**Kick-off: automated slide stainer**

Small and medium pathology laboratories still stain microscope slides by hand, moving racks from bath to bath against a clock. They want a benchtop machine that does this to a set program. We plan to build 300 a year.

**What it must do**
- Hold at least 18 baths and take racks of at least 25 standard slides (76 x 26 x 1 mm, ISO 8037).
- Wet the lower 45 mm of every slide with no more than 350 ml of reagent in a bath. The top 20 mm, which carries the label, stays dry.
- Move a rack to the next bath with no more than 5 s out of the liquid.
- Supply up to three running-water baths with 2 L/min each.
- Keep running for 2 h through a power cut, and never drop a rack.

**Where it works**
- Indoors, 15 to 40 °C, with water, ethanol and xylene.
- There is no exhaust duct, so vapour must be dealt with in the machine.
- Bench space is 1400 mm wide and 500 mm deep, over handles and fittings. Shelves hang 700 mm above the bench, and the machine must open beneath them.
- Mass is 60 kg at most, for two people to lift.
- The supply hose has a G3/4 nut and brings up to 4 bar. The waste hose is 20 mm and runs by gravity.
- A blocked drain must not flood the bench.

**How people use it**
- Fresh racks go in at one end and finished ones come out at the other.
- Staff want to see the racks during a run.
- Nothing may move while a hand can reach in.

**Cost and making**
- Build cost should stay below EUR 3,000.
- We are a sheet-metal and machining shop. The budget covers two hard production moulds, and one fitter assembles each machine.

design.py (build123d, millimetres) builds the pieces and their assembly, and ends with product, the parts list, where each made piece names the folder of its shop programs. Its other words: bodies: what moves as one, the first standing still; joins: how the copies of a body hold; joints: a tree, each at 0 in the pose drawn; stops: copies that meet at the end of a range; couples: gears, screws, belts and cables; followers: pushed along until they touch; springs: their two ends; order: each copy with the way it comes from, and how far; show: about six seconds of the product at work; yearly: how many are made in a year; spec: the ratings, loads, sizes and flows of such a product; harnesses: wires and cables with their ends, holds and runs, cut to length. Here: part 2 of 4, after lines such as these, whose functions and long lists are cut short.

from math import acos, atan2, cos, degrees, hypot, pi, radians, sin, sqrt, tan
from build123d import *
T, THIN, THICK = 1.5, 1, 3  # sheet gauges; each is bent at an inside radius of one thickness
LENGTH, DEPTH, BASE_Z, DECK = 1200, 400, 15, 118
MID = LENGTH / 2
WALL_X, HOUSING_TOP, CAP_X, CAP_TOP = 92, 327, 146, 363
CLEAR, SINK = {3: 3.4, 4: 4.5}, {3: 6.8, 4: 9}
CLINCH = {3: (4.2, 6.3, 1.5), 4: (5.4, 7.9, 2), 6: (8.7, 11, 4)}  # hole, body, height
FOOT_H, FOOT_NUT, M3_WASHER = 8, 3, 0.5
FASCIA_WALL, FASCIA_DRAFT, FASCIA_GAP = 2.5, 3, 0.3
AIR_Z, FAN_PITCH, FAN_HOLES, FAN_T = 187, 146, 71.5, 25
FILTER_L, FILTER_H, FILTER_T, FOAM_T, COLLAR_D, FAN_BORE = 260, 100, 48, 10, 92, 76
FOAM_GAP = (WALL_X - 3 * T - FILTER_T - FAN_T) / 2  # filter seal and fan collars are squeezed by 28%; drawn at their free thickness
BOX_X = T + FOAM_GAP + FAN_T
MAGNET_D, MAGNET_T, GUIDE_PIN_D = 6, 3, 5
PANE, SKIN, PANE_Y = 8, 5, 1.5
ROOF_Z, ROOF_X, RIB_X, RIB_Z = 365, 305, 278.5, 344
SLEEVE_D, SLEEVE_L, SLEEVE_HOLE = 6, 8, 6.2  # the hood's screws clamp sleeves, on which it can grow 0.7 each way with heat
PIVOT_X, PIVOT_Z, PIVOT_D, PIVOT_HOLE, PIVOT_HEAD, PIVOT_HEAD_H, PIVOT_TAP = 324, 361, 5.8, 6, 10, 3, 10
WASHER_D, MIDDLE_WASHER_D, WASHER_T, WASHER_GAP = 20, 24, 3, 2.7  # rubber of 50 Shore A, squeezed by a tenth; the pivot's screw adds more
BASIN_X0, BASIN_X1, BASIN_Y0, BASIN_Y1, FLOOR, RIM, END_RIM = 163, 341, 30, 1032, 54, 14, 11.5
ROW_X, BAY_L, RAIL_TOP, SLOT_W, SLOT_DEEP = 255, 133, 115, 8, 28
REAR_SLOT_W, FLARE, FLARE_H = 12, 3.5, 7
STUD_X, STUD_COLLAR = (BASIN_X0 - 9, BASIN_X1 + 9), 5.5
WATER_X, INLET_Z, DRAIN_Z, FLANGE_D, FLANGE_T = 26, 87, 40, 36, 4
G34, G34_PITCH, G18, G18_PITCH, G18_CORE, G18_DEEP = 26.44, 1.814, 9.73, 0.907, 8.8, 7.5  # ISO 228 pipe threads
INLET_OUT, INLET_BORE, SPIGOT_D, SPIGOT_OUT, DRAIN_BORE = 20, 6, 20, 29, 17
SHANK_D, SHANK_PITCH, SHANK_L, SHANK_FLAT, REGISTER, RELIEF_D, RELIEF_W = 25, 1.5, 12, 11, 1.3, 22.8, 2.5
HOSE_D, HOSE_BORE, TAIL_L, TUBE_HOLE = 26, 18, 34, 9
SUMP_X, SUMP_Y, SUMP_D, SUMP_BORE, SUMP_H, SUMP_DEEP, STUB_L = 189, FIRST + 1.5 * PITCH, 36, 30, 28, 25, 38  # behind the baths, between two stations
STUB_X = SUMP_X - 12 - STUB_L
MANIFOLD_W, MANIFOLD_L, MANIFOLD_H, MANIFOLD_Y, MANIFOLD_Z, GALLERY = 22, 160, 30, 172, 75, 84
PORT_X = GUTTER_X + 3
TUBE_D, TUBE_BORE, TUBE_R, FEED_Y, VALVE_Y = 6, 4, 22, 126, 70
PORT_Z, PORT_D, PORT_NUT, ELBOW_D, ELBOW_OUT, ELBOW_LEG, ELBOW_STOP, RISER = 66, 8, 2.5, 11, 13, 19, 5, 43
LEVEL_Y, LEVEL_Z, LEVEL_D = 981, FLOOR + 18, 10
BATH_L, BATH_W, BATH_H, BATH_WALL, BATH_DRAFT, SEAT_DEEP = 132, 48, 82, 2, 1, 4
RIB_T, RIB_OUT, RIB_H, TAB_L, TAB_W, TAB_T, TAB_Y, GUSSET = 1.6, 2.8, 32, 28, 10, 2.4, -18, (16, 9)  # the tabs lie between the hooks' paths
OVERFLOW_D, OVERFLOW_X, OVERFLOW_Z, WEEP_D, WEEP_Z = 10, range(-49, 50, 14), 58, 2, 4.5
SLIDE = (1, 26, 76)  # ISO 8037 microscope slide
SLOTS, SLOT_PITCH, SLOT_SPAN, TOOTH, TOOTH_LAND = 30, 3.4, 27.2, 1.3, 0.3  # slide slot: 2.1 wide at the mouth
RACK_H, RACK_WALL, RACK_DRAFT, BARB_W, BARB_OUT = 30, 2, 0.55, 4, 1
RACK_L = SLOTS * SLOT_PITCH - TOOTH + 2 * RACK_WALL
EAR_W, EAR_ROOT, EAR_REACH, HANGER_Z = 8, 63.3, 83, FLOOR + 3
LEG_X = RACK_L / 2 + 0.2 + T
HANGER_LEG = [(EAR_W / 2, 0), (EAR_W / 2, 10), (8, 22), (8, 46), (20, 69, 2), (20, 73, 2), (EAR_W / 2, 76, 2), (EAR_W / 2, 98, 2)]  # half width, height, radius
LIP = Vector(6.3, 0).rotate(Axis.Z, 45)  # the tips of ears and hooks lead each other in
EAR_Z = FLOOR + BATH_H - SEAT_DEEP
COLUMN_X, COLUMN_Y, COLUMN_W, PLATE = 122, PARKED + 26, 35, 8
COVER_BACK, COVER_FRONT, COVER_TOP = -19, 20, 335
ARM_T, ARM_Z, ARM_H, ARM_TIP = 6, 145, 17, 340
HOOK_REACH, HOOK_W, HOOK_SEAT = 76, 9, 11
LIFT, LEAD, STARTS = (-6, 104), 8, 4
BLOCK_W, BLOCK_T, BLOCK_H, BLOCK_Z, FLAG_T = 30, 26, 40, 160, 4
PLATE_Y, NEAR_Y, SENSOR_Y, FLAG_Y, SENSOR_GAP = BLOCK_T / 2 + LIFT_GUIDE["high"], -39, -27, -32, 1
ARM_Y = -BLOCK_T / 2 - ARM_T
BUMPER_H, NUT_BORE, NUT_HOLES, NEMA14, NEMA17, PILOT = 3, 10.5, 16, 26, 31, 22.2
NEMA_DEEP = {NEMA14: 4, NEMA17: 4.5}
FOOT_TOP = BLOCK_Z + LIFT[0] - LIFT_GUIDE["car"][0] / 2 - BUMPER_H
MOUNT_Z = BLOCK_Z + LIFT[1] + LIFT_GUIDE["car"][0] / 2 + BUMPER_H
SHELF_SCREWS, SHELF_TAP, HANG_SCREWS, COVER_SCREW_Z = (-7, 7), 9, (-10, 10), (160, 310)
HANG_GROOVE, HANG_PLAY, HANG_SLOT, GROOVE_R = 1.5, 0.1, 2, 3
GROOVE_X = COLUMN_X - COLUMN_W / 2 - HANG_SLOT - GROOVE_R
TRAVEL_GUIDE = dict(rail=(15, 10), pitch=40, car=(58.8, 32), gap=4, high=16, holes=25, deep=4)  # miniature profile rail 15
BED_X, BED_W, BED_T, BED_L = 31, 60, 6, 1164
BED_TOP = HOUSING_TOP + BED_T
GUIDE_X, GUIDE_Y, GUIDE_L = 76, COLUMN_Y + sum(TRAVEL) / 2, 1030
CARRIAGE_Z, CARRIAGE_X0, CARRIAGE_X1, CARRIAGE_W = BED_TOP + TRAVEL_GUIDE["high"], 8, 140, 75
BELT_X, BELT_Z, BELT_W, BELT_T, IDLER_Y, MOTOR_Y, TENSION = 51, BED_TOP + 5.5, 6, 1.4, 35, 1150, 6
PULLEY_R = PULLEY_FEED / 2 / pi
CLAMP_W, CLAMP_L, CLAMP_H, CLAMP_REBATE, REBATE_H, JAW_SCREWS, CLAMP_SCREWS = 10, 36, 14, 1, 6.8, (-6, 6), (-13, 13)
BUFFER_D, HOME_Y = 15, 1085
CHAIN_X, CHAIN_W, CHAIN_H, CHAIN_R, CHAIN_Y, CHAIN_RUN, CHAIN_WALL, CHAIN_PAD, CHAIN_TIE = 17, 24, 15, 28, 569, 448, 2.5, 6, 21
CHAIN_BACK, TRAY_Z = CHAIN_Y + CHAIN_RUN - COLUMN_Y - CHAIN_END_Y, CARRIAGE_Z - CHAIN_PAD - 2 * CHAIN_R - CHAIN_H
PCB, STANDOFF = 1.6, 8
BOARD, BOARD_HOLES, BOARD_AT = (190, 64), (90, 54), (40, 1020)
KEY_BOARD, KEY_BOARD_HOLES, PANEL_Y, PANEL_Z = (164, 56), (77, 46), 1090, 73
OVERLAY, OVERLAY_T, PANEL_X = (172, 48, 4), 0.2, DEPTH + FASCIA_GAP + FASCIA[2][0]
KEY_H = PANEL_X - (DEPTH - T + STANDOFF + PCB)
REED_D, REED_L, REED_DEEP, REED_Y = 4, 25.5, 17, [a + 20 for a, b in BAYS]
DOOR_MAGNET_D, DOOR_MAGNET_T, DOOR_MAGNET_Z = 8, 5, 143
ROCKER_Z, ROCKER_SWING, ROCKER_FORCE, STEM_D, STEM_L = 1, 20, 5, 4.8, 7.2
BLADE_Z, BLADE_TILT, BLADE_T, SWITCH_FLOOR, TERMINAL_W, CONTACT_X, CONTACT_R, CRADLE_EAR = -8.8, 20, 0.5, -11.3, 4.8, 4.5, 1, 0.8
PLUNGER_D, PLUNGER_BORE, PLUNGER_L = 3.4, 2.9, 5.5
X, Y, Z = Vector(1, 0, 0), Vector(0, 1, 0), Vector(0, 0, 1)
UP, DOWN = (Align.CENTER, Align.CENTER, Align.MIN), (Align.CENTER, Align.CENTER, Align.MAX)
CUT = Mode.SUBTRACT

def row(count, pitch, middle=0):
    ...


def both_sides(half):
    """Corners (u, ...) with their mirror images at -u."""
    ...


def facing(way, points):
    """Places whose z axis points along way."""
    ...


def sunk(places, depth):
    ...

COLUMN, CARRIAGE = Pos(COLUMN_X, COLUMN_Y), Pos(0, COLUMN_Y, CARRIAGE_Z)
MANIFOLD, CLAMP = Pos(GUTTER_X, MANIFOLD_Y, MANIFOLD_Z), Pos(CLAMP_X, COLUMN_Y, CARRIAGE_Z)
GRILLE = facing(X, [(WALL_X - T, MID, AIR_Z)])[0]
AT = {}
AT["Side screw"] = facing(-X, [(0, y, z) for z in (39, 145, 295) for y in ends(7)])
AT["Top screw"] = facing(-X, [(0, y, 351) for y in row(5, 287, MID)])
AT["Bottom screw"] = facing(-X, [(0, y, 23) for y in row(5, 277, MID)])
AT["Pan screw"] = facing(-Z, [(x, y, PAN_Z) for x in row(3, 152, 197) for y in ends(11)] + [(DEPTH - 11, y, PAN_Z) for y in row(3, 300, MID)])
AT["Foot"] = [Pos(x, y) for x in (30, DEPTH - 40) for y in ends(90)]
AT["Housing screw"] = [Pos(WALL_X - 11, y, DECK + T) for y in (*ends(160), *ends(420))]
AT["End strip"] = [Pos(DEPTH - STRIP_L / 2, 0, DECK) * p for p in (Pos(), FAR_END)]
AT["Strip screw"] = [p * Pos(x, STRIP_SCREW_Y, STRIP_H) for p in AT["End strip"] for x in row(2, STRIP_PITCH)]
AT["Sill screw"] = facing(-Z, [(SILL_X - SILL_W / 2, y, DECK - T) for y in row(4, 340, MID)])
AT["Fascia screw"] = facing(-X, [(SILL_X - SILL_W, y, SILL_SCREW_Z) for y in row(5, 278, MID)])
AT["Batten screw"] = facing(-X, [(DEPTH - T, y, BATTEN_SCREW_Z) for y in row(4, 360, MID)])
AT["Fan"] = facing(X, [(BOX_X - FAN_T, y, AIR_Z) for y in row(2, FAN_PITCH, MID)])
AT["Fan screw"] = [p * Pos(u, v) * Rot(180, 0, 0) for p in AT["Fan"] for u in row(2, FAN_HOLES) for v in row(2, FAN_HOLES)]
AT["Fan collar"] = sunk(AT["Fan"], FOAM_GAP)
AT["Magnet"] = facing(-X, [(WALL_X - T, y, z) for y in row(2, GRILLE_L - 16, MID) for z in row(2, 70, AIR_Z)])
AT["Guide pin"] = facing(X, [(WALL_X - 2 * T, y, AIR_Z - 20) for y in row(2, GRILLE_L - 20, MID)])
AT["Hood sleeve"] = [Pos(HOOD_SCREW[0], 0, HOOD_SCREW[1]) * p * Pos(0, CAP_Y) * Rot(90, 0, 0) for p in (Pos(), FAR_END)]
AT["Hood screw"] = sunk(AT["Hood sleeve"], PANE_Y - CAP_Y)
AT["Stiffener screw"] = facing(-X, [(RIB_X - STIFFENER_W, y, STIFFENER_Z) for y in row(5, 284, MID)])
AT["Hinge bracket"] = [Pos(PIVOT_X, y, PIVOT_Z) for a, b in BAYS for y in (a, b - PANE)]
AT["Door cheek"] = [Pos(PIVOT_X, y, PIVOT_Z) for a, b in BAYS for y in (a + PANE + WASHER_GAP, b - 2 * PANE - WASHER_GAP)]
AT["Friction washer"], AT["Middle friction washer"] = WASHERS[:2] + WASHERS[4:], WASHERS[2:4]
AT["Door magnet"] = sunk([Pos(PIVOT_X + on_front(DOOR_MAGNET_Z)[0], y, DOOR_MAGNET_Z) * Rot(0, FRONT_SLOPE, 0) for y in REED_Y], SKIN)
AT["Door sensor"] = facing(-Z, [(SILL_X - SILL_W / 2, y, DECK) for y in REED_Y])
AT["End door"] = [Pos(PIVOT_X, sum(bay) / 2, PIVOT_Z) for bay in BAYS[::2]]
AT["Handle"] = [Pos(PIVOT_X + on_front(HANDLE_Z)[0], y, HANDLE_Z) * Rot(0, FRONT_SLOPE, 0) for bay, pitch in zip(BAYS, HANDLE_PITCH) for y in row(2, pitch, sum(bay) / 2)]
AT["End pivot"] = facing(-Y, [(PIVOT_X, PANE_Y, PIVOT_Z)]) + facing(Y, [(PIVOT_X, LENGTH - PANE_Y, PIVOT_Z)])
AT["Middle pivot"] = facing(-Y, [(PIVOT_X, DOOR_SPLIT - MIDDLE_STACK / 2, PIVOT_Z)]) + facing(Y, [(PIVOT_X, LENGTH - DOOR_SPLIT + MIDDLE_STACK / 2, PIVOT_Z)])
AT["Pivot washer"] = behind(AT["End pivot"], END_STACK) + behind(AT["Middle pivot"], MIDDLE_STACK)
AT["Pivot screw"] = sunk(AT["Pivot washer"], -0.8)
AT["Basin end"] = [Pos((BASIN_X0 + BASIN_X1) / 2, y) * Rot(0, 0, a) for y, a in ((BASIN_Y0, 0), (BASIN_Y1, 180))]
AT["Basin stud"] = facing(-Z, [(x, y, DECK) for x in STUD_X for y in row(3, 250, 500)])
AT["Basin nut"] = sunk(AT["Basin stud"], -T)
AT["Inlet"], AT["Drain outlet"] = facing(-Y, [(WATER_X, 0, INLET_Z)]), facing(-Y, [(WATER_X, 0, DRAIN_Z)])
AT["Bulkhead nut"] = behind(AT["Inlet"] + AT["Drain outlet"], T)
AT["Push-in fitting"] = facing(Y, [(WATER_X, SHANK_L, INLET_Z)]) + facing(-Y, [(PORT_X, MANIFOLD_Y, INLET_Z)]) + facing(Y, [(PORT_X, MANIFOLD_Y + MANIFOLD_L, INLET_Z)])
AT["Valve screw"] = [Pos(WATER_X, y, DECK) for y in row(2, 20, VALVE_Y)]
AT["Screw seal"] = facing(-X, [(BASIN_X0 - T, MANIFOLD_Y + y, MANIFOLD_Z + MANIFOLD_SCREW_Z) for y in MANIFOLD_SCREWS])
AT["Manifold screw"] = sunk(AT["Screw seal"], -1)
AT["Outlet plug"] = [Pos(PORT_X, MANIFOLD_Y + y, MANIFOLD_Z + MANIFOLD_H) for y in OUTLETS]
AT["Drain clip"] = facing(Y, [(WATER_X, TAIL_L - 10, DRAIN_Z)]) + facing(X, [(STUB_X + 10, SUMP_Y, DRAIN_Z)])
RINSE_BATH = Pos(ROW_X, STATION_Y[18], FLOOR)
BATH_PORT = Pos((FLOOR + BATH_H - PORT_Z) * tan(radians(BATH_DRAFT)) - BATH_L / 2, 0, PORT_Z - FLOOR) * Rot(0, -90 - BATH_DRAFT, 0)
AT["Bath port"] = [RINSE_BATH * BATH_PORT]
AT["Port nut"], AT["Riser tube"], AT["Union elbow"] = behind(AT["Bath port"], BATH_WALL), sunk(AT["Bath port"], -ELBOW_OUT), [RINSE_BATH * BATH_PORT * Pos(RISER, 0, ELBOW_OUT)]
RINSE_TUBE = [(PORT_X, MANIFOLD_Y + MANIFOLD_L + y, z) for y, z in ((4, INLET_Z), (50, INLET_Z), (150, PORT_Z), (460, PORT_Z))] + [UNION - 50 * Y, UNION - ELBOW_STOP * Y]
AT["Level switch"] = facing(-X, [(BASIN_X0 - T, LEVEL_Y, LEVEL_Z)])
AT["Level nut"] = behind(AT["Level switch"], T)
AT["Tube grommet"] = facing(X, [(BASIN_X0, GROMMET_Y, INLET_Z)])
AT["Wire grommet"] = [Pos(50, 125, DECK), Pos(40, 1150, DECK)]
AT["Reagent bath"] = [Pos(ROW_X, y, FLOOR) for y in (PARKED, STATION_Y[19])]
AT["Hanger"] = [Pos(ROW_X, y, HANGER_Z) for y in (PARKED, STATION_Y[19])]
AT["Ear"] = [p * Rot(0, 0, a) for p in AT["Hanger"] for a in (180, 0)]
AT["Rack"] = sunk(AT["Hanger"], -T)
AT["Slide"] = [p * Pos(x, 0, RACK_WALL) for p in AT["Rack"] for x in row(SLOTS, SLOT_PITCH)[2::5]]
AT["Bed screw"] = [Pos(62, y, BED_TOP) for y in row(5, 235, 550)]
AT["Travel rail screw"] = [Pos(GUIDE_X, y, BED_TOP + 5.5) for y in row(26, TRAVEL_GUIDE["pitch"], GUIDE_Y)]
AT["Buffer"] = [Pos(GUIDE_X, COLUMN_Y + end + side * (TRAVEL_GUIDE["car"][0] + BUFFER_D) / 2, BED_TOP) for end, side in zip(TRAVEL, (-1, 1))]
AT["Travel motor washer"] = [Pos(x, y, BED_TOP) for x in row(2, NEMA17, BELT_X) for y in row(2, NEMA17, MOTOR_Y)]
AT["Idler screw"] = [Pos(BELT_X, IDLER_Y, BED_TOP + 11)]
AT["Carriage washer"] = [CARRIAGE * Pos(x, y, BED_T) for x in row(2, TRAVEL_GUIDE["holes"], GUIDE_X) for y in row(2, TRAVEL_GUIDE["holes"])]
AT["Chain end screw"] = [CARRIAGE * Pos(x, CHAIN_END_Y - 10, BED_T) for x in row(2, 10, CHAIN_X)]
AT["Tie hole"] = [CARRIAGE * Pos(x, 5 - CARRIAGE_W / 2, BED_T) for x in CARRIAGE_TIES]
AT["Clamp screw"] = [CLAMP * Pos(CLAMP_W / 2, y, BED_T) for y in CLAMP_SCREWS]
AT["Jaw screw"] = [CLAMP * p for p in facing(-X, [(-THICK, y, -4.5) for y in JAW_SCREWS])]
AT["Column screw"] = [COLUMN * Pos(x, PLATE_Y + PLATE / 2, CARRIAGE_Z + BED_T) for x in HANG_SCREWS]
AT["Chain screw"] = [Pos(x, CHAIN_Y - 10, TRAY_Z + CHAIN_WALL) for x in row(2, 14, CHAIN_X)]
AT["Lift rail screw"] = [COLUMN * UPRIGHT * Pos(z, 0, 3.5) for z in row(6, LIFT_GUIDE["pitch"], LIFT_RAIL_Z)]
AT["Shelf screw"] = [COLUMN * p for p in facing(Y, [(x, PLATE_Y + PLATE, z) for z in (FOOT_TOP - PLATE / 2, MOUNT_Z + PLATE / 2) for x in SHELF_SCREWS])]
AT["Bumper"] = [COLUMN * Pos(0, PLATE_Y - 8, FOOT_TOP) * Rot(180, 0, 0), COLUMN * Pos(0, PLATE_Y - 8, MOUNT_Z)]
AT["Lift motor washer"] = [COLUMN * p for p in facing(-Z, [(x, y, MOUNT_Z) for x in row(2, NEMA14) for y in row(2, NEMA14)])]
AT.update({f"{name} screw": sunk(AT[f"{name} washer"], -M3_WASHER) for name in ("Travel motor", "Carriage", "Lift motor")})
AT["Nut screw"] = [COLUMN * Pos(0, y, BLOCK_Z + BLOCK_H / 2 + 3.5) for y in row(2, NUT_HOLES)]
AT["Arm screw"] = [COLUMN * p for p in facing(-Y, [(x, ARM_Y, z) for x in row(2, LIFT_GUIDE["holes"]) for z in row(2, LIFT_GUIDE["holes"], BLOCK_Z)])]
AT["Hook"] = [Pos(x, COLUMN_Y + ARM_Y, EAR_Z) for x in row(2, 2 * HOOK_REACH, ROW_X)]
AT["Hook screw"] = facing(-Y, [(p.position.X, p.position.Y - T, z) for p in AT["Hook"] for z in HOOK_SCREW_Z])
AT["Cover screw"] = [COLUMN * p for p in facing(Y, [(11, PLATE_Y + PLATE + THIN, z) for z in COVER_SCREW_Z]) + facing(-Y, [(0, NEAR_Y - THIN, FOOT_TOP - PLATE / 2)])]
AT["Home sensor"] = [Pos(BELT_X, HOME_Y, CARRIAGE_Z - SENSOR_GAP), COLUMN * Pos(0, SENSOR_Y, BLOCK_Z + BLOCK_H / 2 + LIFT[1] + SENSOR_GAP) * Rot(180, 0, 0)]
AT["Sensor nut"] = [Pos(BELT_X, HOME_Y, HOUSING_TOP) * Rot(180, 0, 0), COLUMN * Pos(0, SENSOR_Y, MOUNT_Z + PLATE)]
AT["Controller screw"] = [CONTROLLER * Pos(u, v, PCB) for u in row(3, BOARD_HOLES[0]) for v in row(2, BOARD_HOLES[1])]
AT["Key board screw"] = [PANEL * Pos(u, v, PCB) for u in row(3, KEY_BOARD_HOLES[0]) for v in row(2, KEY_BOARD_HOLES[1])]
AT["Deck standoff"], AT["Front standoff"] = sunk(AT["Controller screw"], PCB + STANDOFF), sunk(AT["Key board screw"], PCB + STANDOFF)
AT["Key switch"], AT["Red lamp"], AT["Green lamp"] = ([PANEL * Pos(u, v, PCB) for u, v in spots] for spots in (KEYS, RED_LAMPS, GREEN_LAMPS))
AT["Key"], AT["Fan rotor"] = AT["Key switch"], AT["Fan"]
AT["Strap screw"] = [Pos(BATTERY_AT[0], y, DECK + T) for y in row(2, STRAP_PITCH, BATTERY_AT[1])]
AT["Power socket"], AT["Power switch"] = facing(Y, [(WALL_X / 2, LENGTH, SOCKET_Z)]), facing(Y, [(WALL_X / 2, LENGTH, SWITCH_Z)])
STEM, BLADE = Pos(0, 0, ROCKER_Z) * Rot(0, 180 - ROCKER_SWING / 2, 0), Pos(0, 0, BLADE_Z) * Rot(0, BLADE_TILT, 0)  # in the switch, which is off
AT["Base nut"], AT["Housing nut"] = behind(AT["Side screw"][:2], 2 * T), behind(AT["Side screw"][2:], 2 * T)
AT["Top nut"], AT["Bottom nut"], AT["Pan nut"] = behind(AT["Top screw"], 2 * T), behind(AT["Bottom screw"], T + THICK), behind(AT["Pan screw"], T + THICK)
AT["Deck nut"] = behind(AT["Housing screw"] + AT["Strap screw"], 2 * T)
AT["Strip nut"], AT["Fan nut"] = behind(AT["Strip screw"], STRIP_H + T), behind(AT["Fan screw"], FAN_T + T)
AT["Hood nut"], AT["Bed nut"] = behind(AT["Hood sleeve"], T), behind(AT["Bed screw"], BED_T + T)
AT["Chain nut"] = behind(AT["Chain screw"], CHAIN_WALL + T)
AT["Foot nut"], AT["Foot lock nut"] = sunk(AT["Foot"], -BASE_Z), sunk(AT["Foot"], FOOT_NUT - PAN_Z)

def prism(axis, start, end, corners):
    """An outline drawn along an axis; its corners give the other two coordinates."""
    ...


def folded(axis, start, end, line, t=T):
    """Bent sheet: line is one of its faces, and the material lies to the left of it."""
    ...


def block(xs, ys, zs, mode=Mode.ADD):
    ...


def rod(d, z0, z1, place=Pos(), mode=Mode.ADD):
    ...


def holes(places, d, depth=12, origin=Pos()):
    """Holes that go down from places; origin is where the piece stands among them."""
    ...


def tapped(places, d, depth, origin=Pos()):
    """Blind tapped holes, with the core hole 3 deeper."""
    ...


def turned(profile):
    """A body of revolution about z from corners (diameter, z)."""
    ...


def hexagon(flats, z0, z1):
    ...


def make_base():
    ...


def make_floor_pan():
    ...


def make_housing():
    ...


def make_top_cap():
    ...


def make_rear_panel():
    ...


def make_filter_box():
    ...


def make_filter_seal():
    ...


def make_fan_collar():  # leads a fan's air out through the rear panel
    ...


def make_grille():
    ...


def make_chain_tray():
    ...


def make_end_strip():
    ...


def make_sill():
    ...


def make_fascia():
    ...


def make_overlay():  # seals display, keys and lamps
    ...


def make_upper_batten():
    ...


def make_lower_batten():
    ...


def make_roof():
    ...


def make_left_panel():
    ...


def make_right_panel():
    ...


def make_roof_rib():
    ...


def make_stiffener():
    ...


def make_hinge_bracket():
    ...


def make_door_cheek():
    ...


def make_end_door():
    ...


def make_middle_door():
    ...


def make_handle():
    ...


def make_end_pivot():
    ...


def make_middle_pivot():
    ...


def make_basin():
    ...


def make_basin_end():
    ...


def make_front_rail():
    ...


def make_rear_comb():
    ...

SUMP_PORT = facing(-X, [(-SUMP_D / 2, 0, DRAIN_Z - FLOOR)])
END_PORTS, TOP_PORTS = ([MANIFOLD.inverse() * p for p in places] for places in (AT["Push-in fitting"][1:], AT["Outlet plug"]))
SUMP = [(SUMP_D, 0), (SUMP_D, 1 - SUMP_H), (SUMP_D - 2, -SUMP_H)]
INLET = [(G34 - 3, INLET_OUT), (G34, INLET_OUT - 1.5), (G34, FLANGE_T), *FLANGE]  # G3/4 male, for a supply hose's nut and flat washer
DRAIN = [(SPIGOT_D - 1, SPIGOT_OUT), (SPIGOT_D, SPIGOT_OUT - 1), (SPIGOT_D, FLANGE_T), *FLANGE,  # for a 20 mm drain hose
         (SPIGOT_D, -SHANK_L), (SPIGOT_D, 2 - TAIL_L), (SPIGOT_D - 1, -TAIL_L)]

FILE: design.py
def make_sump():
    with BuildPart() as part:
        add(turned(SUMP))
        holes([Pos()], SUMP_BORE, SUMP_DEEP)
        holes(SUMP_PORT, SPIGOT_D + 0.1)
    return part.part


def make_drain_stub():
    return make_ring(SPIGOT_D, DRAIN_BORE, 0, STUB_L)


def make_inlet():
    with BuildPart() as part:
        add(turned(INLET))
        block(row(2, SHANK_D), (SHANK_FLAT, SHANK_D), (-SHANK_L, 0), CUT)
        port = facing(-Z, [(0, 0, -SHANK_L)])
        holes(port, INLET_BORE, SHANK_L + INLET_OUT)
        holes(port, G18_CORE, G18_DEEP + 3)
        holes(port, G18, G18_DEEP)  # G1/8 port
    return part.part


def make_drain_outlet():
    with BuildPart() as part:
        add(turned(DRAIN))
        rod(DRAIN_BORE, -TAIL_L, SPIGOT_OUT, mode=CUT)
    return part.part


def make_manifold():
    with BuildPart() as part:
        block(row(2, MANIFOLD_W), (0, MANIFOLD_L), (0, MANIFOLD_H))
        holes(END_PORTS, G18_CORE, GALLERY)
        holes(TOP_PORTS, G18_CORE, MANIFOLD_Z + MANIFOLD_H - INLET_Z)
        holes(END_PORTS + TOP_PORTS, G18, G18_DEEP)  # G1/8 ports
        tapped(sunk(AT["Screw seal"], T), 4, 12, MANIFOLD)
    return part.part


# Baths and racks
def bath_body(inset):
    with BuildPart() as part:
        with BuildSketch(Plane.XY.offset(BATH_H)):
            RectangleRounded(BATH_L - 2 * inset, BATH_W - 2 * inset, 6.5 - inset)
        extrude(amount=inset - BATH_H, taper=BATH_DRAFT)
        fillet(part.edges().group_by(Axis.Z)[0], 3.5 - inset)
    return part.part


def bath_notches():
    """The seats of a hanger's ears, and the room above the ribs."""
    seat = BATH_H - SEAT_DEEP
    with BuildPart() as part:
        block(row(2, BATH_L + 12), row(2, REAR_SLOT_W + 4), (seat, BATH_H))
        add(bath_body(0), mode=CUT)
        add(prism("x", *row(2, BATH_L + 12), both_sides([(EAR_W / 2 + 0.4, seat), (EAR_W / 2 + 3, BATH_H)])))
    return part.part


def make_reagent_bath():  # 300 ml fill it 57 deep
    end, under = BATH_L / 2, BATH_H - TAB_T
    with BuildPart() as part:
        with BuildSketch(Plane.XY.offset(under)), Locations((0, TAB_Y)):  # gussets
            Rectangle(BATH_L + 2 * TAB_L, RIB_T)
        extrude(amount=-GUSSET[1], taper=BATH_DRAFT)
        add(prism("y", *row(2, BATH_W), both_sides([(end - 1, under - GUSSET[1]), (end + GUSSET[0], under)])), mode=Mode.INTERSECT)
        with BuildSketch(Plane.XY.offset(BATH_H)), Locations((0, TAB_Y)):  # a finger tab at each end
            RectangleRounded(BATH_L + 2 * TAB_L, TAB_W, 3)
        extrude(amount=-TAB_T, taper=BATH_DRAFT)
        add(bath_body(0))
        with BuildSketch(Plane.XY.offset(BATH_H - SEAT_DEEP)):  # twin ribs key each end into its rail's slot, one way round only
            for x, slot in ((end, SLOT_W), (-end, REAR_SLOT_W)):
                with Locations((x, 0)), GridLocations(0, slot - RIB_T - 0.4, 1, 2):
                    Rectangle(2 * RIB_OUT, RIB_T)
        extrude(amount=-RIB_H, taper=RACK_DRAFT)
        add(bath_body(BATH_WALL), mode=CUT)
        add(bath_notches(), mode=CUT)
    return part.part


OVERFLOWS = [p for way in (Y, -Y) for p in facing(way, [(x, way.Y * BATH_W / 2, OVERFLOW_Z) for x in OVERFLOW_X])]  # on both sides, so that the water a sinking rack pushes out gets away below the labels; dipping the rack moves water between the slides
WEEP = facing(Y, [(OVERFLOW_X[-1], BATH_W / 2, WEEP_Z)])  # empties the bath once the valve has shut


def make_rinse_bath():
    with BuildPart() as part:
        add(make_reagent_bath())
        holes(sunk([BATH_PORT], -1), PORT_D + 0.2)
        holes(OVERFLOWS, OVERFLOW_D)
        holes(WEEP, WEEP_D)
    return part.part


def rack_room():
    """The slide slots and the two drain windows under them."""
    with BuildPart() as part:
        with BuildSketch(Plane.XY.offset(RACK_H)):
            Rectangle(RACK_L - 2 * RACK_WALL, SLOT_SPAN)
            with GridLocations(SLOT_PITCH, SLOT_SPAN, SLOTS - 1, 2):
                Rectangle(TOOTH, 6, mode=CUT)
        extrude(amount=RACK_WALL - RACK_H, taper=RACK_DRAFT)
        mouth = prism("y", *row(2, SLOT_SPAN - 0.4), both_sides([((SLOT_PITCH - TOOTH) / 2 - 0.1, RACK_H - 1.2), ((SLOT_PITCH - TOOTH_LAND) / 2, RACK_H)]))
        with GridLocations(SLOT_PITCH, 0, SLOTS, 1):  # lead-ins
            add(mouth)
        with BuildSketch(Plane.XY.offset(RACK_WALL)):
            with GridLocations(0, 14, 1, 2):
                RectangleRounded(RACK_L - 12, 5, 2)
        extrude(amount=-RACK_WALL, taper=3)
    return part.part


def make_rack():
    end, low = RACK_L / 2, RACK_H - 5
    with BuildPart() as part:
        with BuildSketch(Plane.XY.offset(RACK_H)):
            RectangleRounded(RACK_L, SLOT_SPAN + 2 * RACK_WALL, RACK_WALL)
        extrude(amount=-RACK_H, taper=RACK_DRAFT)
        fillet(part.edges().group_by(Axis.Z)[0], 1.2)
        add(prism("y", *row(2, BARB_W), [(-end - BARB_OUT, RACK_H), (-end - BARB_OUT, RACK_H - 0.6), (1 - end, low), (end - 1, low), (end + BARB_OUT, RACK_H - 0.6), (end + BARB_OUT, RACK_H)]))  # barbs
        add(rack_room(), mode=CUT)
    return part.part


def make_hanger():  # its shoulders centre it across a bath, and the ends of its legs are the finger tabs
    with BuildPart() as part:
        add(folded("y", *row(2, BATH_W), both_sides([(LEG_X, 0), (LEG_X, HANGER_LEG[-1][1])])))
        add(prism("x", -LEG_X, LEG_X, both_sides(HANGER_LEG)), mode=Mode.INTERSECT)
        block((-LEG_X, LEG_X), row(2, BARB_W + 0.4), (T + RACK_H - 4, T + RACK_H + 0.5), CUT)  # the rack's barbs snap in here
    return part.part


def make_ear():  # its splay centres the hanger along a bath
    root, high = LEG_X + T, EAR_Z - HANGER_Z
    knee = high - (EAR_ROOT - root) / tan(radians(20))
    return folded("y", *row(2, EAR_W), [(root, knee - 12), (root, knee), (EAR_ROOT, high), (EAR_REACH, high), (EAR_REACH + LIP.X, high - LIP.Y)])


# Travel axis
def make_rail_bed():
    with BuildPart() as part:
        block((BED_X, BED_X + BED_W), row(2, BED_L, MID), (HOUSING_TOP, BED_TOP))
        with BuildSketch(Plane.XY.offset(HOUSING_TOP)):  # NEMA 17 face, slotted to tension the belt
            with Locations((BELT_X, MOTOR_Y)):
                SlotCenterToCenter(TENSION, PILOT, rotation=90)
                with GridLocations(NEMA17, NEMA17, 2, 2):
                    SlotCenterToCenter(TENSION, CLEAR[3], rotation=90)
        extrude(amount=BED_T, mode=CUT)
        for places, d in ((AT["Travel rail screw"], 3), (AT["Buffer"], 4), (AT["Idler screw"], 5), (AT["Home sensor"][:1], 8), (AT["Bed screw"], CLEAR[4])):
            holes(places, d, 25)
    return part.part


def make_carriage_plate():
    with BuildPart() as part:
        block((CARRIAGE_X0, CARRIAGE_X1), row(2, CARRIAGE_W), (0, BED_T))
        holes(AT["Carriage screw"] + AT["Clamp screw"] + AT["Chain end screw"] + AT["Tie hole"], CLEAR[3], origin=CARRIAGE)
        with BuildSketch(), Locations((CARRIAGE_X1, PLATE_Y + PLATE / 2)):  # the groove holds the column square to the row
            RectangleRounded(2 * (CARRIAGE_X1 - GROOVE_X), PLATE + HANG_PLAY, GROOVE_R)
        extrude(amount=HANG_GROOVE, mode=CUT)
        with BuildSketch(), Locations(*[(COLUMN_X + x, PLATE_Y + PLATE / 2) for x in HANG_SCREWS]):  # the slots set the hooks' reach
            SlotCenterToCenter(HANG_SLOT, CLEAR[4])
        extrude(amount=BED_T, mode=CUT)
    return part.part


def make_belt_clamp():
    with BuildPart() as part:
        block((0, CLAMP_W), row(2, CLAMP_L), (-CLAMP_H, 0))
        block((0, CLAMP_REBATE), row(2, CLAMP_L), (-CLAMP_H, REBATE_H - CLAMP_H), CUT)
        holes(AT["Jaw screw"], 3, 20, CLAMP)
        holes(AT["Clamp screw"], 3, 30, CLAMP)
    return part.part


def make_belt_jaw():
    with BuildPart() as part:
        add(prism("x", -THICK, 0, [(-CLAMP_L / 2, -CLAMP_H, 1), (CLAMP_L / 2, -CLAMP_H, 1), (CLAMP_L / 2, -0.3, 1), (-CLAMP_L / 2, -0.3, 1)]))
        holes(AT["Jaw screw"], CLEAR[3], origin=CLAMP)
    return part.part


# Column and arm
def make_column_plate():
    with BuildPart() as part:
        block(row(2, COLUMN_W), (PLATE_Y, PLATE_Y + PLATE), (FOOT_TOP - PLATE, CARRIAGE_Z + HANG_GROOVE))
        holes(AT["Lift rail screw"] + AT["Cover screw"][:2], 3, origin=COLUMN)
        with Locations(*[COLUMN.inverse() * p for p in AT["Shelf screw"]]):
            CounterSinkHole(CLEAR[3] / 2, SINK[3] / 2, PLATE, 90)
        tapped(sunk(AT["Column screw"], BED_T - HANG_GROOVE), 4, 12, COLUMN)
    return part.part


def shelf():
    with BuildPart() as part:
        block(row(2, COLUMN_W), (NEAR_Y, PLATE_Y), (0, PLATE))
        tapped(facing(Y, [(x, PLATE_Y, PLATE / 2) for x in SHELF_SCREWS]), 3, SHELF_TAP)
    return part.part


def make_column_foot():
    with BuildPart() as part:
        add(shelf())
        tapped(facing(-Y, [(0, NEAR_Y, PLATE / 2)]), 3, SHELF_TAP)
    return part.part


def make_motor_mount():  # NEMA 14 face
    with BuildPart() as part:
        add(shelf())
        holes([Pos(0, 0, PLATE)], PILOT)
        holes([Pos(x, y, PLATE) for x in row(2, NEMA14) for y in row(2, NEMA14)], CLEAR[3])
        holes([Pos(0, SENSOR_Y, PLATE)], 8)
    return part.part


def make_lift_block():
    side, top = BLOCK_T / 2, BLOCK_H / 2
    with BuildPart() as part:
        add(prism("x", *row(2, BLOCK_W), [(-side, -top), (side, -top), (side, top), (FLAG_Y, top), (FLAG_Y, top - FLAG_T), (-side, top - FLAG_T)]))  # its ledge trips the home sensor
        holes([Pos(0, 0, top)], NUT_BORE, BLOCK_H)
        holes(AT["Arm screw"], CLEAR[3], ARM_T + BLOCK_T, COLUMN * Pos(0, 0, BLOCK_Z))
        tapped([Pos(0, y, top) for y in row(2, NUT_HOLES)], 3, 8)
    return part.part


def make_column_cover():
    far = PLATE_Y + PLATE + THIN
    with BuildPart() as part:
        add(folded("z", FOOT_TOP - PLATE, COVER_TOP, [(COVER_BACK, NEAR_Y - THIN), (COVER_FRONT, NEAR_Y - THIN), (COVER_FRONT, far), (COVER_BACK, far)], THIN))
        block((COVER_FRONT - THIN, COVER_FRONT), (ARM_Y - 1.5, ARM_Y + ARM_T + 1.5), (DECK, ARM_Z + ARM_H + LIFT[1] + 3), CUT)  # the arm's slot
        holes(AT["Cover screw"], CLEAR[3], THIN, COLUMN)
    return part.part


def make_arm():
    root, tip, top, head = BLOCK_W / 2, ARM_TIP - COLUMN_X, ARM_Z + ARM_H, 2 * BLOCK_Z - ARM_Z
    with BuildPart() as part:
        add(prism("y", ARM_Y, ARM_Y + ARM_T, [(-root, ARM_Z, 2), (tip - 36, ARM_Z), (tip - 36, ARM_Z + 7, 1.5), (tip - 20, ARM_Z + 7, 1.5), (tip - 20, ARM_Z),
                                              (tip, ARM_Z, 7), (tip, top, 7), (root, top, 3), (root, head, 2), (-root, head, 2)]))
        holes(AT["Arm screw"], CLEAR[3], origin=COLUMN)
        holes(AT["Hook screw"], 3, origin=COLUMN)
    return part.part


def make_hook():
    with BuildPart() as part:
        add(folded("x", *row(2, HOOK_W), [(-LIP.X - HOOK_SEAT - T, LIP.Y - T), (-HOOK_SEAT - T, -T), (0, -T), (0, ARM_Z + ARM_H - 1 - EAR_Z)]))  # seat and lip
        holes(AT["Hook screw"][:2], CLEAR[3], T, AT["Hook"][0])
    return part.part


def make_friction_washer():
    return make_ring(WASHER_D, PIVOT_HOLE, 0, WASHER_T)


def make_middle_friction_washer():
    return make_ring(MIDDLE_WASHER_D, PIVOT_HOLE, 0, WASHER_T)


# Circuit boards
def board(size, pitches):
    with BuildPart() as part:
        Box(*size, PCB, align=UP)
        with GridLocations(*pitches, 3, 2):
            Hole(1.6)
    return part.part


def make_controller():
    return board(BOARD, BOARD_HOLES)


def make_key_board():
    return board(KEY_BOARD, KEY_BOARD_HOLES)


# Bought parts
def make_ring(outer, bore, z0, z1):
    with BuildPart() as part:
        rod(outer, z0, z1)
        if bore:
            rod(bore, z0, z1, mode=CUT)
    return part.part


def make_brick(size, radius=0):
    with BuildPart() as part:
        Box(*size, align=UP)
        if radius:
            fillet(part.edges().filter_by(Axis.X), radius)
    return part.part


def make_screw(name):
    standard, size = name.split()[:2]
    d, length = map(int, size[1:].split("x"))
    head, high = {"ISO7380": (1.9 * d, 0.55 * d), "ISO4762": (1.5 * d + 1, d), "ISO10642": (2.24 * d, 0), "ISO7046": (2.1 * d, 0)}[standard]
    with BuildPart() as part:
        if high:
            rod(head, 0, high)
            fillet(part.edges().group_by(Axis.Z)[-1], 0.45 * d if standard == "ISO7380" else 0.3)
        else:
            add(turned([(head, 0), (d, (d - head) / 2)]))
        rod(d, -length, 0)
        if standard == "ISO7046":
            with PolarLocations(0, 2, angular_range=180):
                Box(1.1 * d, 1, 1.5, align=DOWN, mode=CUT)
        else:
            add(hexagon(0.63 * d, high - 0.45 * d, high), mode=CUT)
    return part.part


def make_clinch_nut(d):
    shank, body, high = CLINCH[d]
    with BuildPart() as part:
        add(turned([(body, high), (body, 0), (shank, 0), (shank, -0.9)]))
        Hole(d / 2)
    return part.part


def make_nut(d, flats, high):
    with BuildPart() as part:
        add(hexagon(flats, 0, high))
        Hole(d / 2)
    return part.part


def make_flange_nut():
    with BuildPart() as part:
        add(hexagon(7, 0, 4.5))
        rod(10, 0, 1)
        Hole(2)
    return part.part


def make_grommet(outer, hole, bore):
    with BuildPart() as part:
        add(turned([(outer - 2, 1.5), (outer, 0), (hole, 0), (hole, -T), (outer, -T), (outer - 2, -T - 1.5)]))
        Hole(bore / 2)
    return part.part


def make_hose(outer, bore, points, radius=0):
    with BuildPart() as part:
        with BuildLine() as path:
            FilletPolyline(*points, radius=radius) if radius else Line(*points)
        with BuildSketch(Plane(origin=points[0], z_dir=Vector(points[1]) - Vector(points[0]))):
            Circle(outer / 2)
            Circle(bore / 2, mode=CUT)
        sweep(path=path.wire())
    return part.part


def make_push_in_fitting():
    with BuildPart() as part:
        add(turned([(10, 19), (10, 17), (11.8, 17), (11.8, 0), (G18, 0), (G18, -6)]))
        add(hexagon(13, 0, 5))
        Hole(2)
        rod(TUBE_D, 4, 19, mode=CUT)
    return part.part


def make_outlet_plug():
    with BuildPart() as part:
        add(turned([(14, 3), (14, 0), (G18, 0), (G18, -6)]))
        add(hexagon(5, -2, 3), mode=CUT)
    return part.part


def elbow(*legs):
    """A push-in elbow's body: a socket along each of these ways."""
    mouths = [facing(way, [way * ELBOW_LEG])[0] for way in legs]
    with BuildPart() as part:
        Box(*[ELBOW_D + 1] * 3)
        for mouth in mouths:
            rod(ELBOW_D, -ELBOW_LEG, 0, mouth)
        holes(mouths, TUBE_BORE, ELBOW_LEG)
        holes(mouths, TUBE_D, ELBOW_LEG - ELBOW_STOP)
        Box(*[TUBE_BORE + 1] * 3, mode=CUT)
    return part.part

def make_bath_port():
    with BuildPart() as part:
        add(Pos(0, 0, ELBOW_OUT) * elbow(X))
        add(turned([(ELBOW_D, ELBOW_OUT - ELBOW_D / 2 - 0.5), (ELBOW_D, 0), (PORT_D, 0), (PORT_D, -5)]))
        rod(TUBE_BORE, -5, ELBOW_OUT, mode=CUT)
    return part.part


def make_valve():
    along, across = Rot(-90, 0, 0), Rot(0, 90, 0)
    with BuildPart() as part:
        block((-12, 12), (-18, 18), (-12, DECK - T - INLET_Z))
        rod(13, -28, 28, along)
        rod(26, 12, 46, across)  # coil
        rod(4, -28, 28, along, CUT)
        rod(7, -3, 14, across, CUT)
        holes(facing(Y, [(0, 28, 0)]) + facing(-Y, [(0, -28, 0)]), TUBE_D, 14)
        holes(AT["Valve screw"], 4, 12, Pos(WATER_X, VALVE_Y, INLET_Z))
    return part.part


def make_guide_rail(guide, length, count):
    wide, high = guide["rail"]
    with BuildPart() as part:
        Box(length, wide, high, align=UP)
        with Locations((0, 0, high)), GridLocations(guide["pitch"], 0, count, 1):
            CounterBoreHole(1.75, 3, 4.5)
        with Locations((0, 0, 0.65 * high)), GridLocations(0, wide, 1, 2):  # ball tracks
            Box(length, 2, 2, mode=CUT)
    return part.part


def make_guide_car(guide):
    (wide, high), (length, across) = guide["rail"], guide["car"]
    with BuildPart() as part:
        block(row(2, length), row(2, across), (guide["gap"], guide["high"]))
        Box(length, wide + 0.1, high + 0.05, align=UP, mode=CUT)
        with Locations((0, 0, 0.65 * high)), GridLocations(0, wide, 1, 2):
            Box(length, 1.9, 1.9)
        holes([Pos(x, y, guide["high"]) for x in row(2, guide["holes"]) for y in row(2, guide["holes"])], 3, guide["deep"])
    return part.part


def make_stepper(side, length, pitch, shaft):
    with BuildPart() as part:
        Box(side, side, length, align=DOWN)
        chamfer(part.edges().filter_by(Axis.Z), 4)
        rod(22, 0, 2)
        rod(shaft + 0.1, -20, 2, mode=CUT)
        holes([Pos(x, y) for x in row(2, pitch) for y in row(2, pitch)], 3, NEMA_DEEP[pitch])
    return part.part


def make_motor_shaft():
    with BuildPart() as part:
        rod(5, -20, 24)
        block((2, 3), (-3, 3), (9, 24), CUT)
    return part.part


def make_belt_wheel(flange, bore, hub):
    root = 2 * PULLEY_R - BELT_T  # teeth of belt and wheels are left out
    with BuildPart() as part:
        add(turned([(flange, 4.5 + hub), (flange, 3.5), (root, 3.5), (root, -3.5), (flange, -3.5), (flange, -4.5)]))
        Hole(bore / 2)
        if hub:
            holes(facing(X, [(8, 0, 8)]), 3, 8)
    return part.part


def make_belt():
    with BuildPart() as part:
        with BuildSketch():
            SlotCenterToCenter(MOTOR_Y - IDLER_Y, 2 * PULLEY_R + BELT_T, rotation=90)
            SlotCenterToCenter(MOTOR_Y - IDLER_Y, 2 * PULLEY_R - BELT_T, rotation=90, mode=CUT)
        extrude(amount=BELT_W / 2, both=True)
    return part.part


def make_lead_nut():
    with BuildPart() as part:
        rod(10.2, -10, 5)
        rod(22, 0, 3.5)
        Hole(4.05)
        with PolarLocations(NUT_HOLES / 2, 4):
            Hole(1.75)
    return part.part


def chain_run(length, bend):
    """Links along y from an end plate, whose tooth takes the cable's tie."""
    half = [(CHAIN_W / 2, 0), (CHAIN_W / 2, -16), (2, -16), (2, -CHAIN_TIE - 3), (4, -CHAIN_TIE - 3), (4, -CHAIN_TIE - 5)]
    with BuildPart() as part:
        with BuildSketch(Plane.XZ.offset(-length)) as link, Locations((0, CHAIN_H / 2)):
            Rectangle(CHAIN_W, CHAIN_H)
            Rectangle(15, 10, mode=CUT)
        extrude(amount=length)
        with Locations(*[(0, y, 0) for y in range(10, length - 6, 20)]):  # windows between the links' bars
            Box(15, 11, CHAIN_H, align=UP, mode=CUT)
        add(prism("z", 0, CHAIN_WALL, both_sides(half[::-1])))
        if bend:
            revolve(link.sketch.faces(), Axis((0, length, CHAIN_R + CHAIN_H / 2), X), bend)
    return part.part


def make_drag_chain():
    with BuildPart() as part:
        add(chain_run(CHAIN_RUN, 180))
        holes(AT["Chain screw"], CLEAR[3], origin=Pos(CHAIN_X, CHAIN_Y, TRAY_Z))
    return part.part


def make_chain_end():
    with BuildPart() as part:
        add(Pos(0, 0, -CHAIN_PAD) * Rot(0, 180, 0) * chain_run(CHAIN_BACK, 0))
        block(row(2, CHAIN_W - 6), (-16, 0), (-CHAIN_PAD, 0))
        holes([Pos(x, -10) for x in row(2, 10)], 3)
    return part.part


def make_carbon_filter():
    with BuildPart() as part:
        Box(FILTER_L - 1, FILTER_H - 1, FILTER_T, align=UP)
        with Locations((0, 0, 12), (0, 0, FILTER_T)), GridLocations(24, 0, 2, 1):  # a finger grip on each face: it works either way round
            Box(20, 24, 12, align=DOWN, mode=CUT)
    return part.part


def make_fan():
    with BuildPart() as part:
        with BuildSketch():
            RectangleRounded(80, 80, 4)
            Circle(38.2, mode=CUT)
            with GridLocations(FAN_HOLES, FAN_HOLES, 2, 2):
                Circle(2.15, mode=CUT)
        extrude(amount=FAN_T)
        with PolarLocations(0, 2, angular_range=180):
            Box(78, 4, 3, align=UP)
        rod(35, 0, 3)
        rod(8, 0, 18)
    return part.part


def make_fan_rotor():
    with BuildPart() as part:
        rod(35, 3.5, FAN_T - 1)
        with PolarLocations(26, 7), Locations((0, 0, 14)):
            Box(19, 22, 1.2, rotation=(50, 0, 0))
        rod(8.1, 0, 18, mode=CUT)
    return part.part


def make_display():
    with BuildPart() as part:
        block(row(2, 60.3), row(2, 42.7), (5, 11))
        with GridLocations(0, 36, 1, 2):  # pin header and spacer
            Box(20, 2.5, 5, align=UP)
    return part.part


def make_key_switch():
    with BuildPart() as part:
        Box(12, 12, 3.8, align=UP)
        rod(7.1, 1, 4, mode=CUT)
    return part.part


def make_lamp():
    with BuildPart() as part:
        rod(5, 0, KEY_H - 0.5)
        fillet(part.edges().group_by(Axis.Z)[-1], 2)
        rod(5.8, 0, 7.5)
    return part.part


def make_power_socket():
    with BuildPart() as part:
        add(turned([(13.8, 2), (13.8, 0), (12, 0), (12, -14)]))
        rod(6.3, -8, 2, mode=CUT)
        rod(2.5, -8, 1)
        for x in row(2, 6):
            block(row(2, 0.4, x), (-1.1, 1.1), (-18.5, -14))
    return part.part


def make_power_switch():
    with BuildPart() as part:
        Box(21, 15, 2, align=UP)
        Box(18.9, 12.7, 12.5, align=DOWN)
        add(prism("y", -3, 3, [(-10.1, -T), (10.1, -T), (9.4, -8), (-9.4, -8)]))  # snap wedges
        block((-8.5, 8.5), (-5.6, 5.6), (-2, 2), CUT)  # its ledges stop the rocker both ways
        block((-6, 6), (-3, 3), (SWITCH_FLOOR, -2), CUT)
        rod(1.3, -6.1, 6.1, Pos(0, 0, ROCKER_Z) * Rot(90, 0, 0), CUT)
        for x in row(2, 7):  # one terminal ends in the cradle, the other in the fixed contact; both are drawn in one with the case
            block(row(2, 0.8, x), row(2, TERMINAL_W), (-20, -12.5))
        add(prism("y", *row(2, TERMINAL_W), [(-1, SWITCH_FLOOR), (1, SWITCH_FLOOR), (0, BLADE_Z)]))  # cradle
        with Locations((0, 0, SWITCH_FLOOR)), GridLocations(0, TERMINAL_W - CRADLE_EAR, 1, 2):
            Box(CRADLE_EAR, CRADLE_EAR, BLADE_Z + 1 - SWITCH_FLOOR, align=UP)
        with Locations(*[Rot(0, 0, a) * BLADE * Pos(CONTACT_X, 0, -CONTACT_R) for a in (0, 180)]):  # the blade's rest, and the fixed contact
            Sphere(CONTACT_R)
    return part.part


def make_rocker():
    with BuildPart() as part:
        add(prism("y", -5.5, 5.5, [(-7.5, -2), (7.5, 0.5), (7.5, 5), (0, 2.6), (-7.5, 2.4)]))
        rod(1.2, -6, 6, Pos(0, 0, ROCKER_Z) * Rot(90, 0, 0))
        rod(STEM_D, 0, STEM_L, STEM)
        rod(PLUNGER_D + 0.1, 0, STEM_L, STEM, CUT)
    return part.part


def make_rocker_plunger():
    with BuildPart() as part:
        rod(PLUNGER_D, -PLUNGER_L, 0)
        Sphere(PLUNGER_D / 2, arc_size1=0, align=UP)
        rod(PLUNGER_BORE, -PLUNGER_L, 0, mode=CUT)
    return part.part


def make_contact_blade():
    with BuildPart() as part:
        Box(2 * (CONTACT_X + CONTACT_R), TERMINAL_W, BLADE_T, align=UP)
        with GridLocations(0, TERMINAL_W - CRADLE_EAR, 1, 2):  # notches for the cradle's ears
            Box(CRADLE_EAR + 0.5, CRADLE_EAR + 0.2, BLADE_T, align=UP, mode=CUT)
    return part.part


SCREWS = {name: size for size, names in {
    "ISO7380 M3x6": ("Controller screw", "Key board screw"),
    "ISO7380 M3x6 with thread lock": ("Hook screw", "Cover screw"),
    "ISO7380 M3x8 with thread lock": ("Chain screw",),
    "ISO7380 M3x10 with thread lock": ("Carriage screw", "Jaw screw", "Nut screw"),
    "ISO7380 M3x12": ("Strip screw", "Chain end screw"),
    "ISO7380 M3x12 with thread lock": ("Clamp screw", "Lift motor screw"),
    "ISO4762 M3x10 with thread lock": ("Travel rail screw", "Lift rail screw", "Travel motor screw"),
    "ISO10642 M3x16 with thread lock": ("Shelf screw",),
    "ISO4762 M3x35 with thread lock": ("Arm screw",),
    "ISO7380 M4x6": ("Side screw", "Top screw", "Housing screw", "Strap screw"),
    "ISO7380 M4x8": ("Bottom screw", "Pan screw"),
    "ISO7380 M4x10": ("Sill screw", "Batten screw", "Valve screw"),
    "ISO7380 M4x10 with thread lock": ("Bed screw",),
    "ISO7380 M4x10 with nylon patch": ("Pivot screw",),  # liquid thread lock would crack the acrylic
    "ISO7380 M4x12": ("Manifold screw",),
    "ISO7380 M4x14": ("Stiffener screw",),
    "ISO7380 M4x14 with thread lock": ("Column screw",),
    "ISO7380 M4x30 with thread lock": ("Fan screw",),
    "ISO7380 M5x16 with thread lock": ("Idler screw",),
    "ISO10642 M4x16": ("Fascia screw",),
    "ISO7046 M4x14 countersunk cross-head screw with nylon patch": ("Hood screw",)}.items() for name in names}
NUTS = {"Base nut": ("Base", 4), "Pan nut": ("Base", 4), "Deck nut": ("Base", 4), "Strip nut": ("Base", 3), "Housing nut": ("Housing", 4), "Bed nut": ("Housing", 4),
        "Top nut": ("Top cap", 4), "Hood nut": ("Top cap", 4), "Bottom nut": ("Floor pan", 4), "Foot nut": ("Floor pan", 6), "Fan nut": ("Filter box", 4), "Chain nut": ("Chain tray", 3)}


def placed(name, piece):
    return [place * piece for place in AT[name]]


def screws(name):
    return placed(name, make_screw(SCREWS[name]))


def nuts(name):
    return placed(name, make_clinch_nut(NUTS[name][1]))


if __name__ == "__main__":
    lift_motor = COLUMN * Pos(0, 0, MOUNT_Z + PLATE) * Rot(180, 0, 0)
    valve, across, washer = Pos(WATER_X, VALVE_Y, INLET_Z), Plane.YZ.location, make_ring(7, 3.2, 0, M3_WASHER)
    assembly = Compound(children=[
        Pos() * make_base(),  # Base-1
        Pos() * make_floor_pan(),  # Floor pan-1
        Pos() * make_housing(),  # Housing-1
        Pos() * make_top_cap(),  # Top cap-1
        Pos() * make_rear_panel(),  # Rear panel-1
        Pos() * make_filter_box(),  # Filter box-1
        Pos() * make_chain_tray(),  # Chain tray-1
        Pos(BOX_X + T + (FOAM_GAP - FOAM_T) / 2, MID, AIR_Z) * across * make_filter_seal(),  # Filter seal-1
        Pos(BOX_X + T + FOAM_GAP, MID, AIR_Z - 0.5) * across * make_carbon_filter(),  # Carbon filter-1
        GRILLE * make_grille(),  # Grille-1
        *placed("Guide pin", turned([(1, 10), (GUIDE_PIN_D, 4), (GUIDE_PIN_D, T), (GUIDE_PIN_D + 0.2, T - 0.3), (GUIDE_PIN_D + 0.2, 0), (7, 0), (7, -0.5)])),  # Guide pin
        *placed("Magnet", make_ring(MAGNET_D, 0, 0, MAGNET_T)),  # Magnet
        *placed("Fan", make_fan()),  # Fan
        *placed("Fan rotor", make_fan_rotor()),  # Fan rotor
        *placed("Fan collar", make_fan_collar()),  # Fan collar
        *placed("Foot", turned([(6, FOOT_H + 20), (6, FOOT_H), (26, FOOT_H), (30, 5), (30, 0)])),  # Foot
        *placed("Foot lock nut", make_nut(6, 10, FOOT_NUT)),  # Foot lock nut
        *placed("End strip", make_end_strip()),  # End strip
        Pos() * make_sill(),  # Sill-1
        Pos(DEPTH + FASCIA_GAP, 0) * make_fascia(),  # Fascia-1
        Pos(PANEL_X, PANEL_Y, PANEL_Z) * across * make_overlay(),  # Overlay-1
        Pos(DEPTH, 0) * make_upper_batten(),  # Upper batten-1
        Pos(DEPTH, 0) * make_lower_batten(),  # Lower batten-1
        Pos(0, 0, ROOF_Z) * make_roof(),  # Roof-1
        Pos(0, PANE_Y + PANE / 2) * make_left_panel(),  # Left panel-1
        Pos(0, LENGTH - PANE_Y - PANE / 2) * make_right_panel(),  # Right panel-1
        *placed("Hood sleeve", make_ring(SLEEVE_D, 4.4, 0, SLEEVE_L)),  # Hood sleeve
        Pos() * make_roof_rib(),  # Roof rib-1
        Pos() * make_stiffener(),  # Stiffener-1
        *placed("Hinge bracket", make_hinge_bracket()),  # Hinge bracket
        *placed("End door", make_end_door()),  # End door
        Pos(PIVOT_X, MID, PIVOT_Z) * make_middle_door(),  # Middle door-1
        *placed("Door cheek", make_door_cheek()),  # Door cheek
        *placed("Handle", make_handle()),  # Handle
        *placed("Friction washer", make_friction_washer()),  # Friction washer
        *placed("Middle friction washer", make_middle_friction_washer()),  # Middle friction washer
        *placed("Door magnet", make_ring(DOOR_MAGNET_D, 0, 0, DOOR_MAGNET_T)),  # Door magnet
        *placed("Door sensor", make_ring(REED_D, 0, -REED_DEEP, REED_L - REED_DEEP)),  # Door sensor
        *placed("End pivot", make_end_pivot()),  # End pivot
        *placed("Middle pivot", make_middle_pivot()),  # Middle pivot
        *placed("Pivot washer", make_ring(9, 4.3, 0, 0.8)),  # Pivot washer
        Pos() * make_basin(),  # Basin-1
        *placed("Basin end", make_basin_end()),  # Basin end
        *placed("Basin stud", turned([(4, 8), (4, 1.2), (STUD_COLLAR, 1.2), (STUD_COLLAR, 0)])),  # Basin stud
        *placed("Basin nut", make_flange_nut()),  # Basin nut
        *placed("Level switch", turned([(15, 14), (15, 0), (LEVEL_D, 0), (LEVEL_D, -8), (7, -8), (0.6, -11.2)])),  # Level switch
        *placed("Level nut", make_nut(LEVEL_D, 16, 5)),  # Level nut
        Pos() * make_front_rail(),  # Front rail-1
        Pos() * make_rear_comb(),  # Rear comb-1
        Pos(SUMP_X, SUMP_Y, FLOOR) * make_sump(),  # Sump-1
        Pos(STUB_X, SUMP_Y, DRAIN_Z) * across * make_drain_stub(),  # Drain stub-1
        *placed("Inlet", make_inlet()),  # Inlet
        *placed("Drain outlet", make_drain_outlet()),  # Drain outlet
        *placed("Bulkhead nut", make_nut(SHANK_D, 30, 8)),  # Bulkhead nut
        MANIFOLD * make_manifold(),  # Manifold-1
        *placed("Push-in fitting", make_push_in_fitting()),  # Push-in fitting
        *placed("Outlet plug", make_outlet_plug()),  # Outlet plug
        *placed("Screw seal", make_ring(7.2, 4.1, 0, 1)),  # Screw seal
        valve * make_valve(),  # Valve-1
        valve * across * make_ring(6.9, 0, -3, 9),  # Valve plunger-1
        Pos(WATER_X, 0, INLET_Z) * make_hose(TUBE_D, TUBE_BORE, [(0, SHANK_L + 4), (0, VALVE_Y - 14)]),  # Inlet tube-1
        Pos(0, 0, INLET_Z) * make_hose(TUBE_D, TUBE_BORE, [(WATER_X, VALVE_Y + 14), (WATER_X, FEED_Y), (PORT_X, FEED_Y), (PORT_X, MANIFOLD_Y - 4)], TUBE_R),  # Feed tube-1
        Pos() * make_hose(TUBE_D, TUBE_BORE, RINSE_TUBE, 120),  # Rinse tube-1
        *placed("Union elbow", elbow(-X, -Y)),  # Union elbow
        *placed("Riser tube", make_hose(TUBE_D, TUBE_BORE, [(ELBOW_STOP, 0), (RISER - ELBOW_STOP, 0)])),  # Riser tube
        *placed("Bath port", make_bath_port()),  # Bath port
        *placed("Port nut", make_nut(PORT_D, 11, PORT_NUT)),  # Port nut
        Pos(0, 0, DRAIN_Z) * make_hose(HOSE_D, HOSE_BORE, [(WATER_X, SHANK_L + 2), (WATER_X, SUMP_Y), (STUB_X + 20, SUMP_Y)], 95),  # Drain hose-1
        *placed("Drain clip", make_ring(HOSE_D + 1, HOSE_D - 0.6, -3.5, 3.5)),  # Drain clip
        *placed("Tube grommet", make_grommet(13, TUBE_HOLE, 5.5)),  # Tube grommet
        *placed("Reagent bath", make_reagent_bath()),  # Reagent bath
        RINSE_BATH * make_rinse_bath(),  # Rinse bath-1
        *placed("Rack", make_rack()),  # Rack
        *placed("Hanger", make_hanger()),  # Hanger
        *placed("Ear", make_ear()),  # Ear
        *placed("Slide", make_brick(SLIDE)),  # Slide
        Pos() * make_rail_bed(),  # Rail bed-1
        Pos(GUIDE_X, GUIDE_Y, BED_TOP) * Rot(0, 0, 90) * make_guide_rail(TRAVEL_GUIDE, GUIDE_L, len(AT["Travel rail screw"])),  # Travel rail-1
        Pos(GUIDE_X, COLUMN_Y, BED_TOP) * Rot(0, 0, 90) * make_guide_car(TRAVEL_GUIDE),  # Travel car-1
        *placed("Buffer", turned([(BUFFER_D, 15), (BUFFER_D, 0), (4, 0), (4, -5.5)])),  # Buffer
        Pos(BELT_X, MOTOR_Y, HOUSING_TOP) * make_stepper(42.3, 40, NEMA17, 5),  # Travel motor-1
        Pos(BELT_X, MOTOR_Y, HOUSING_TOP) * make_motor_shaft(),  # Motor shaft-1
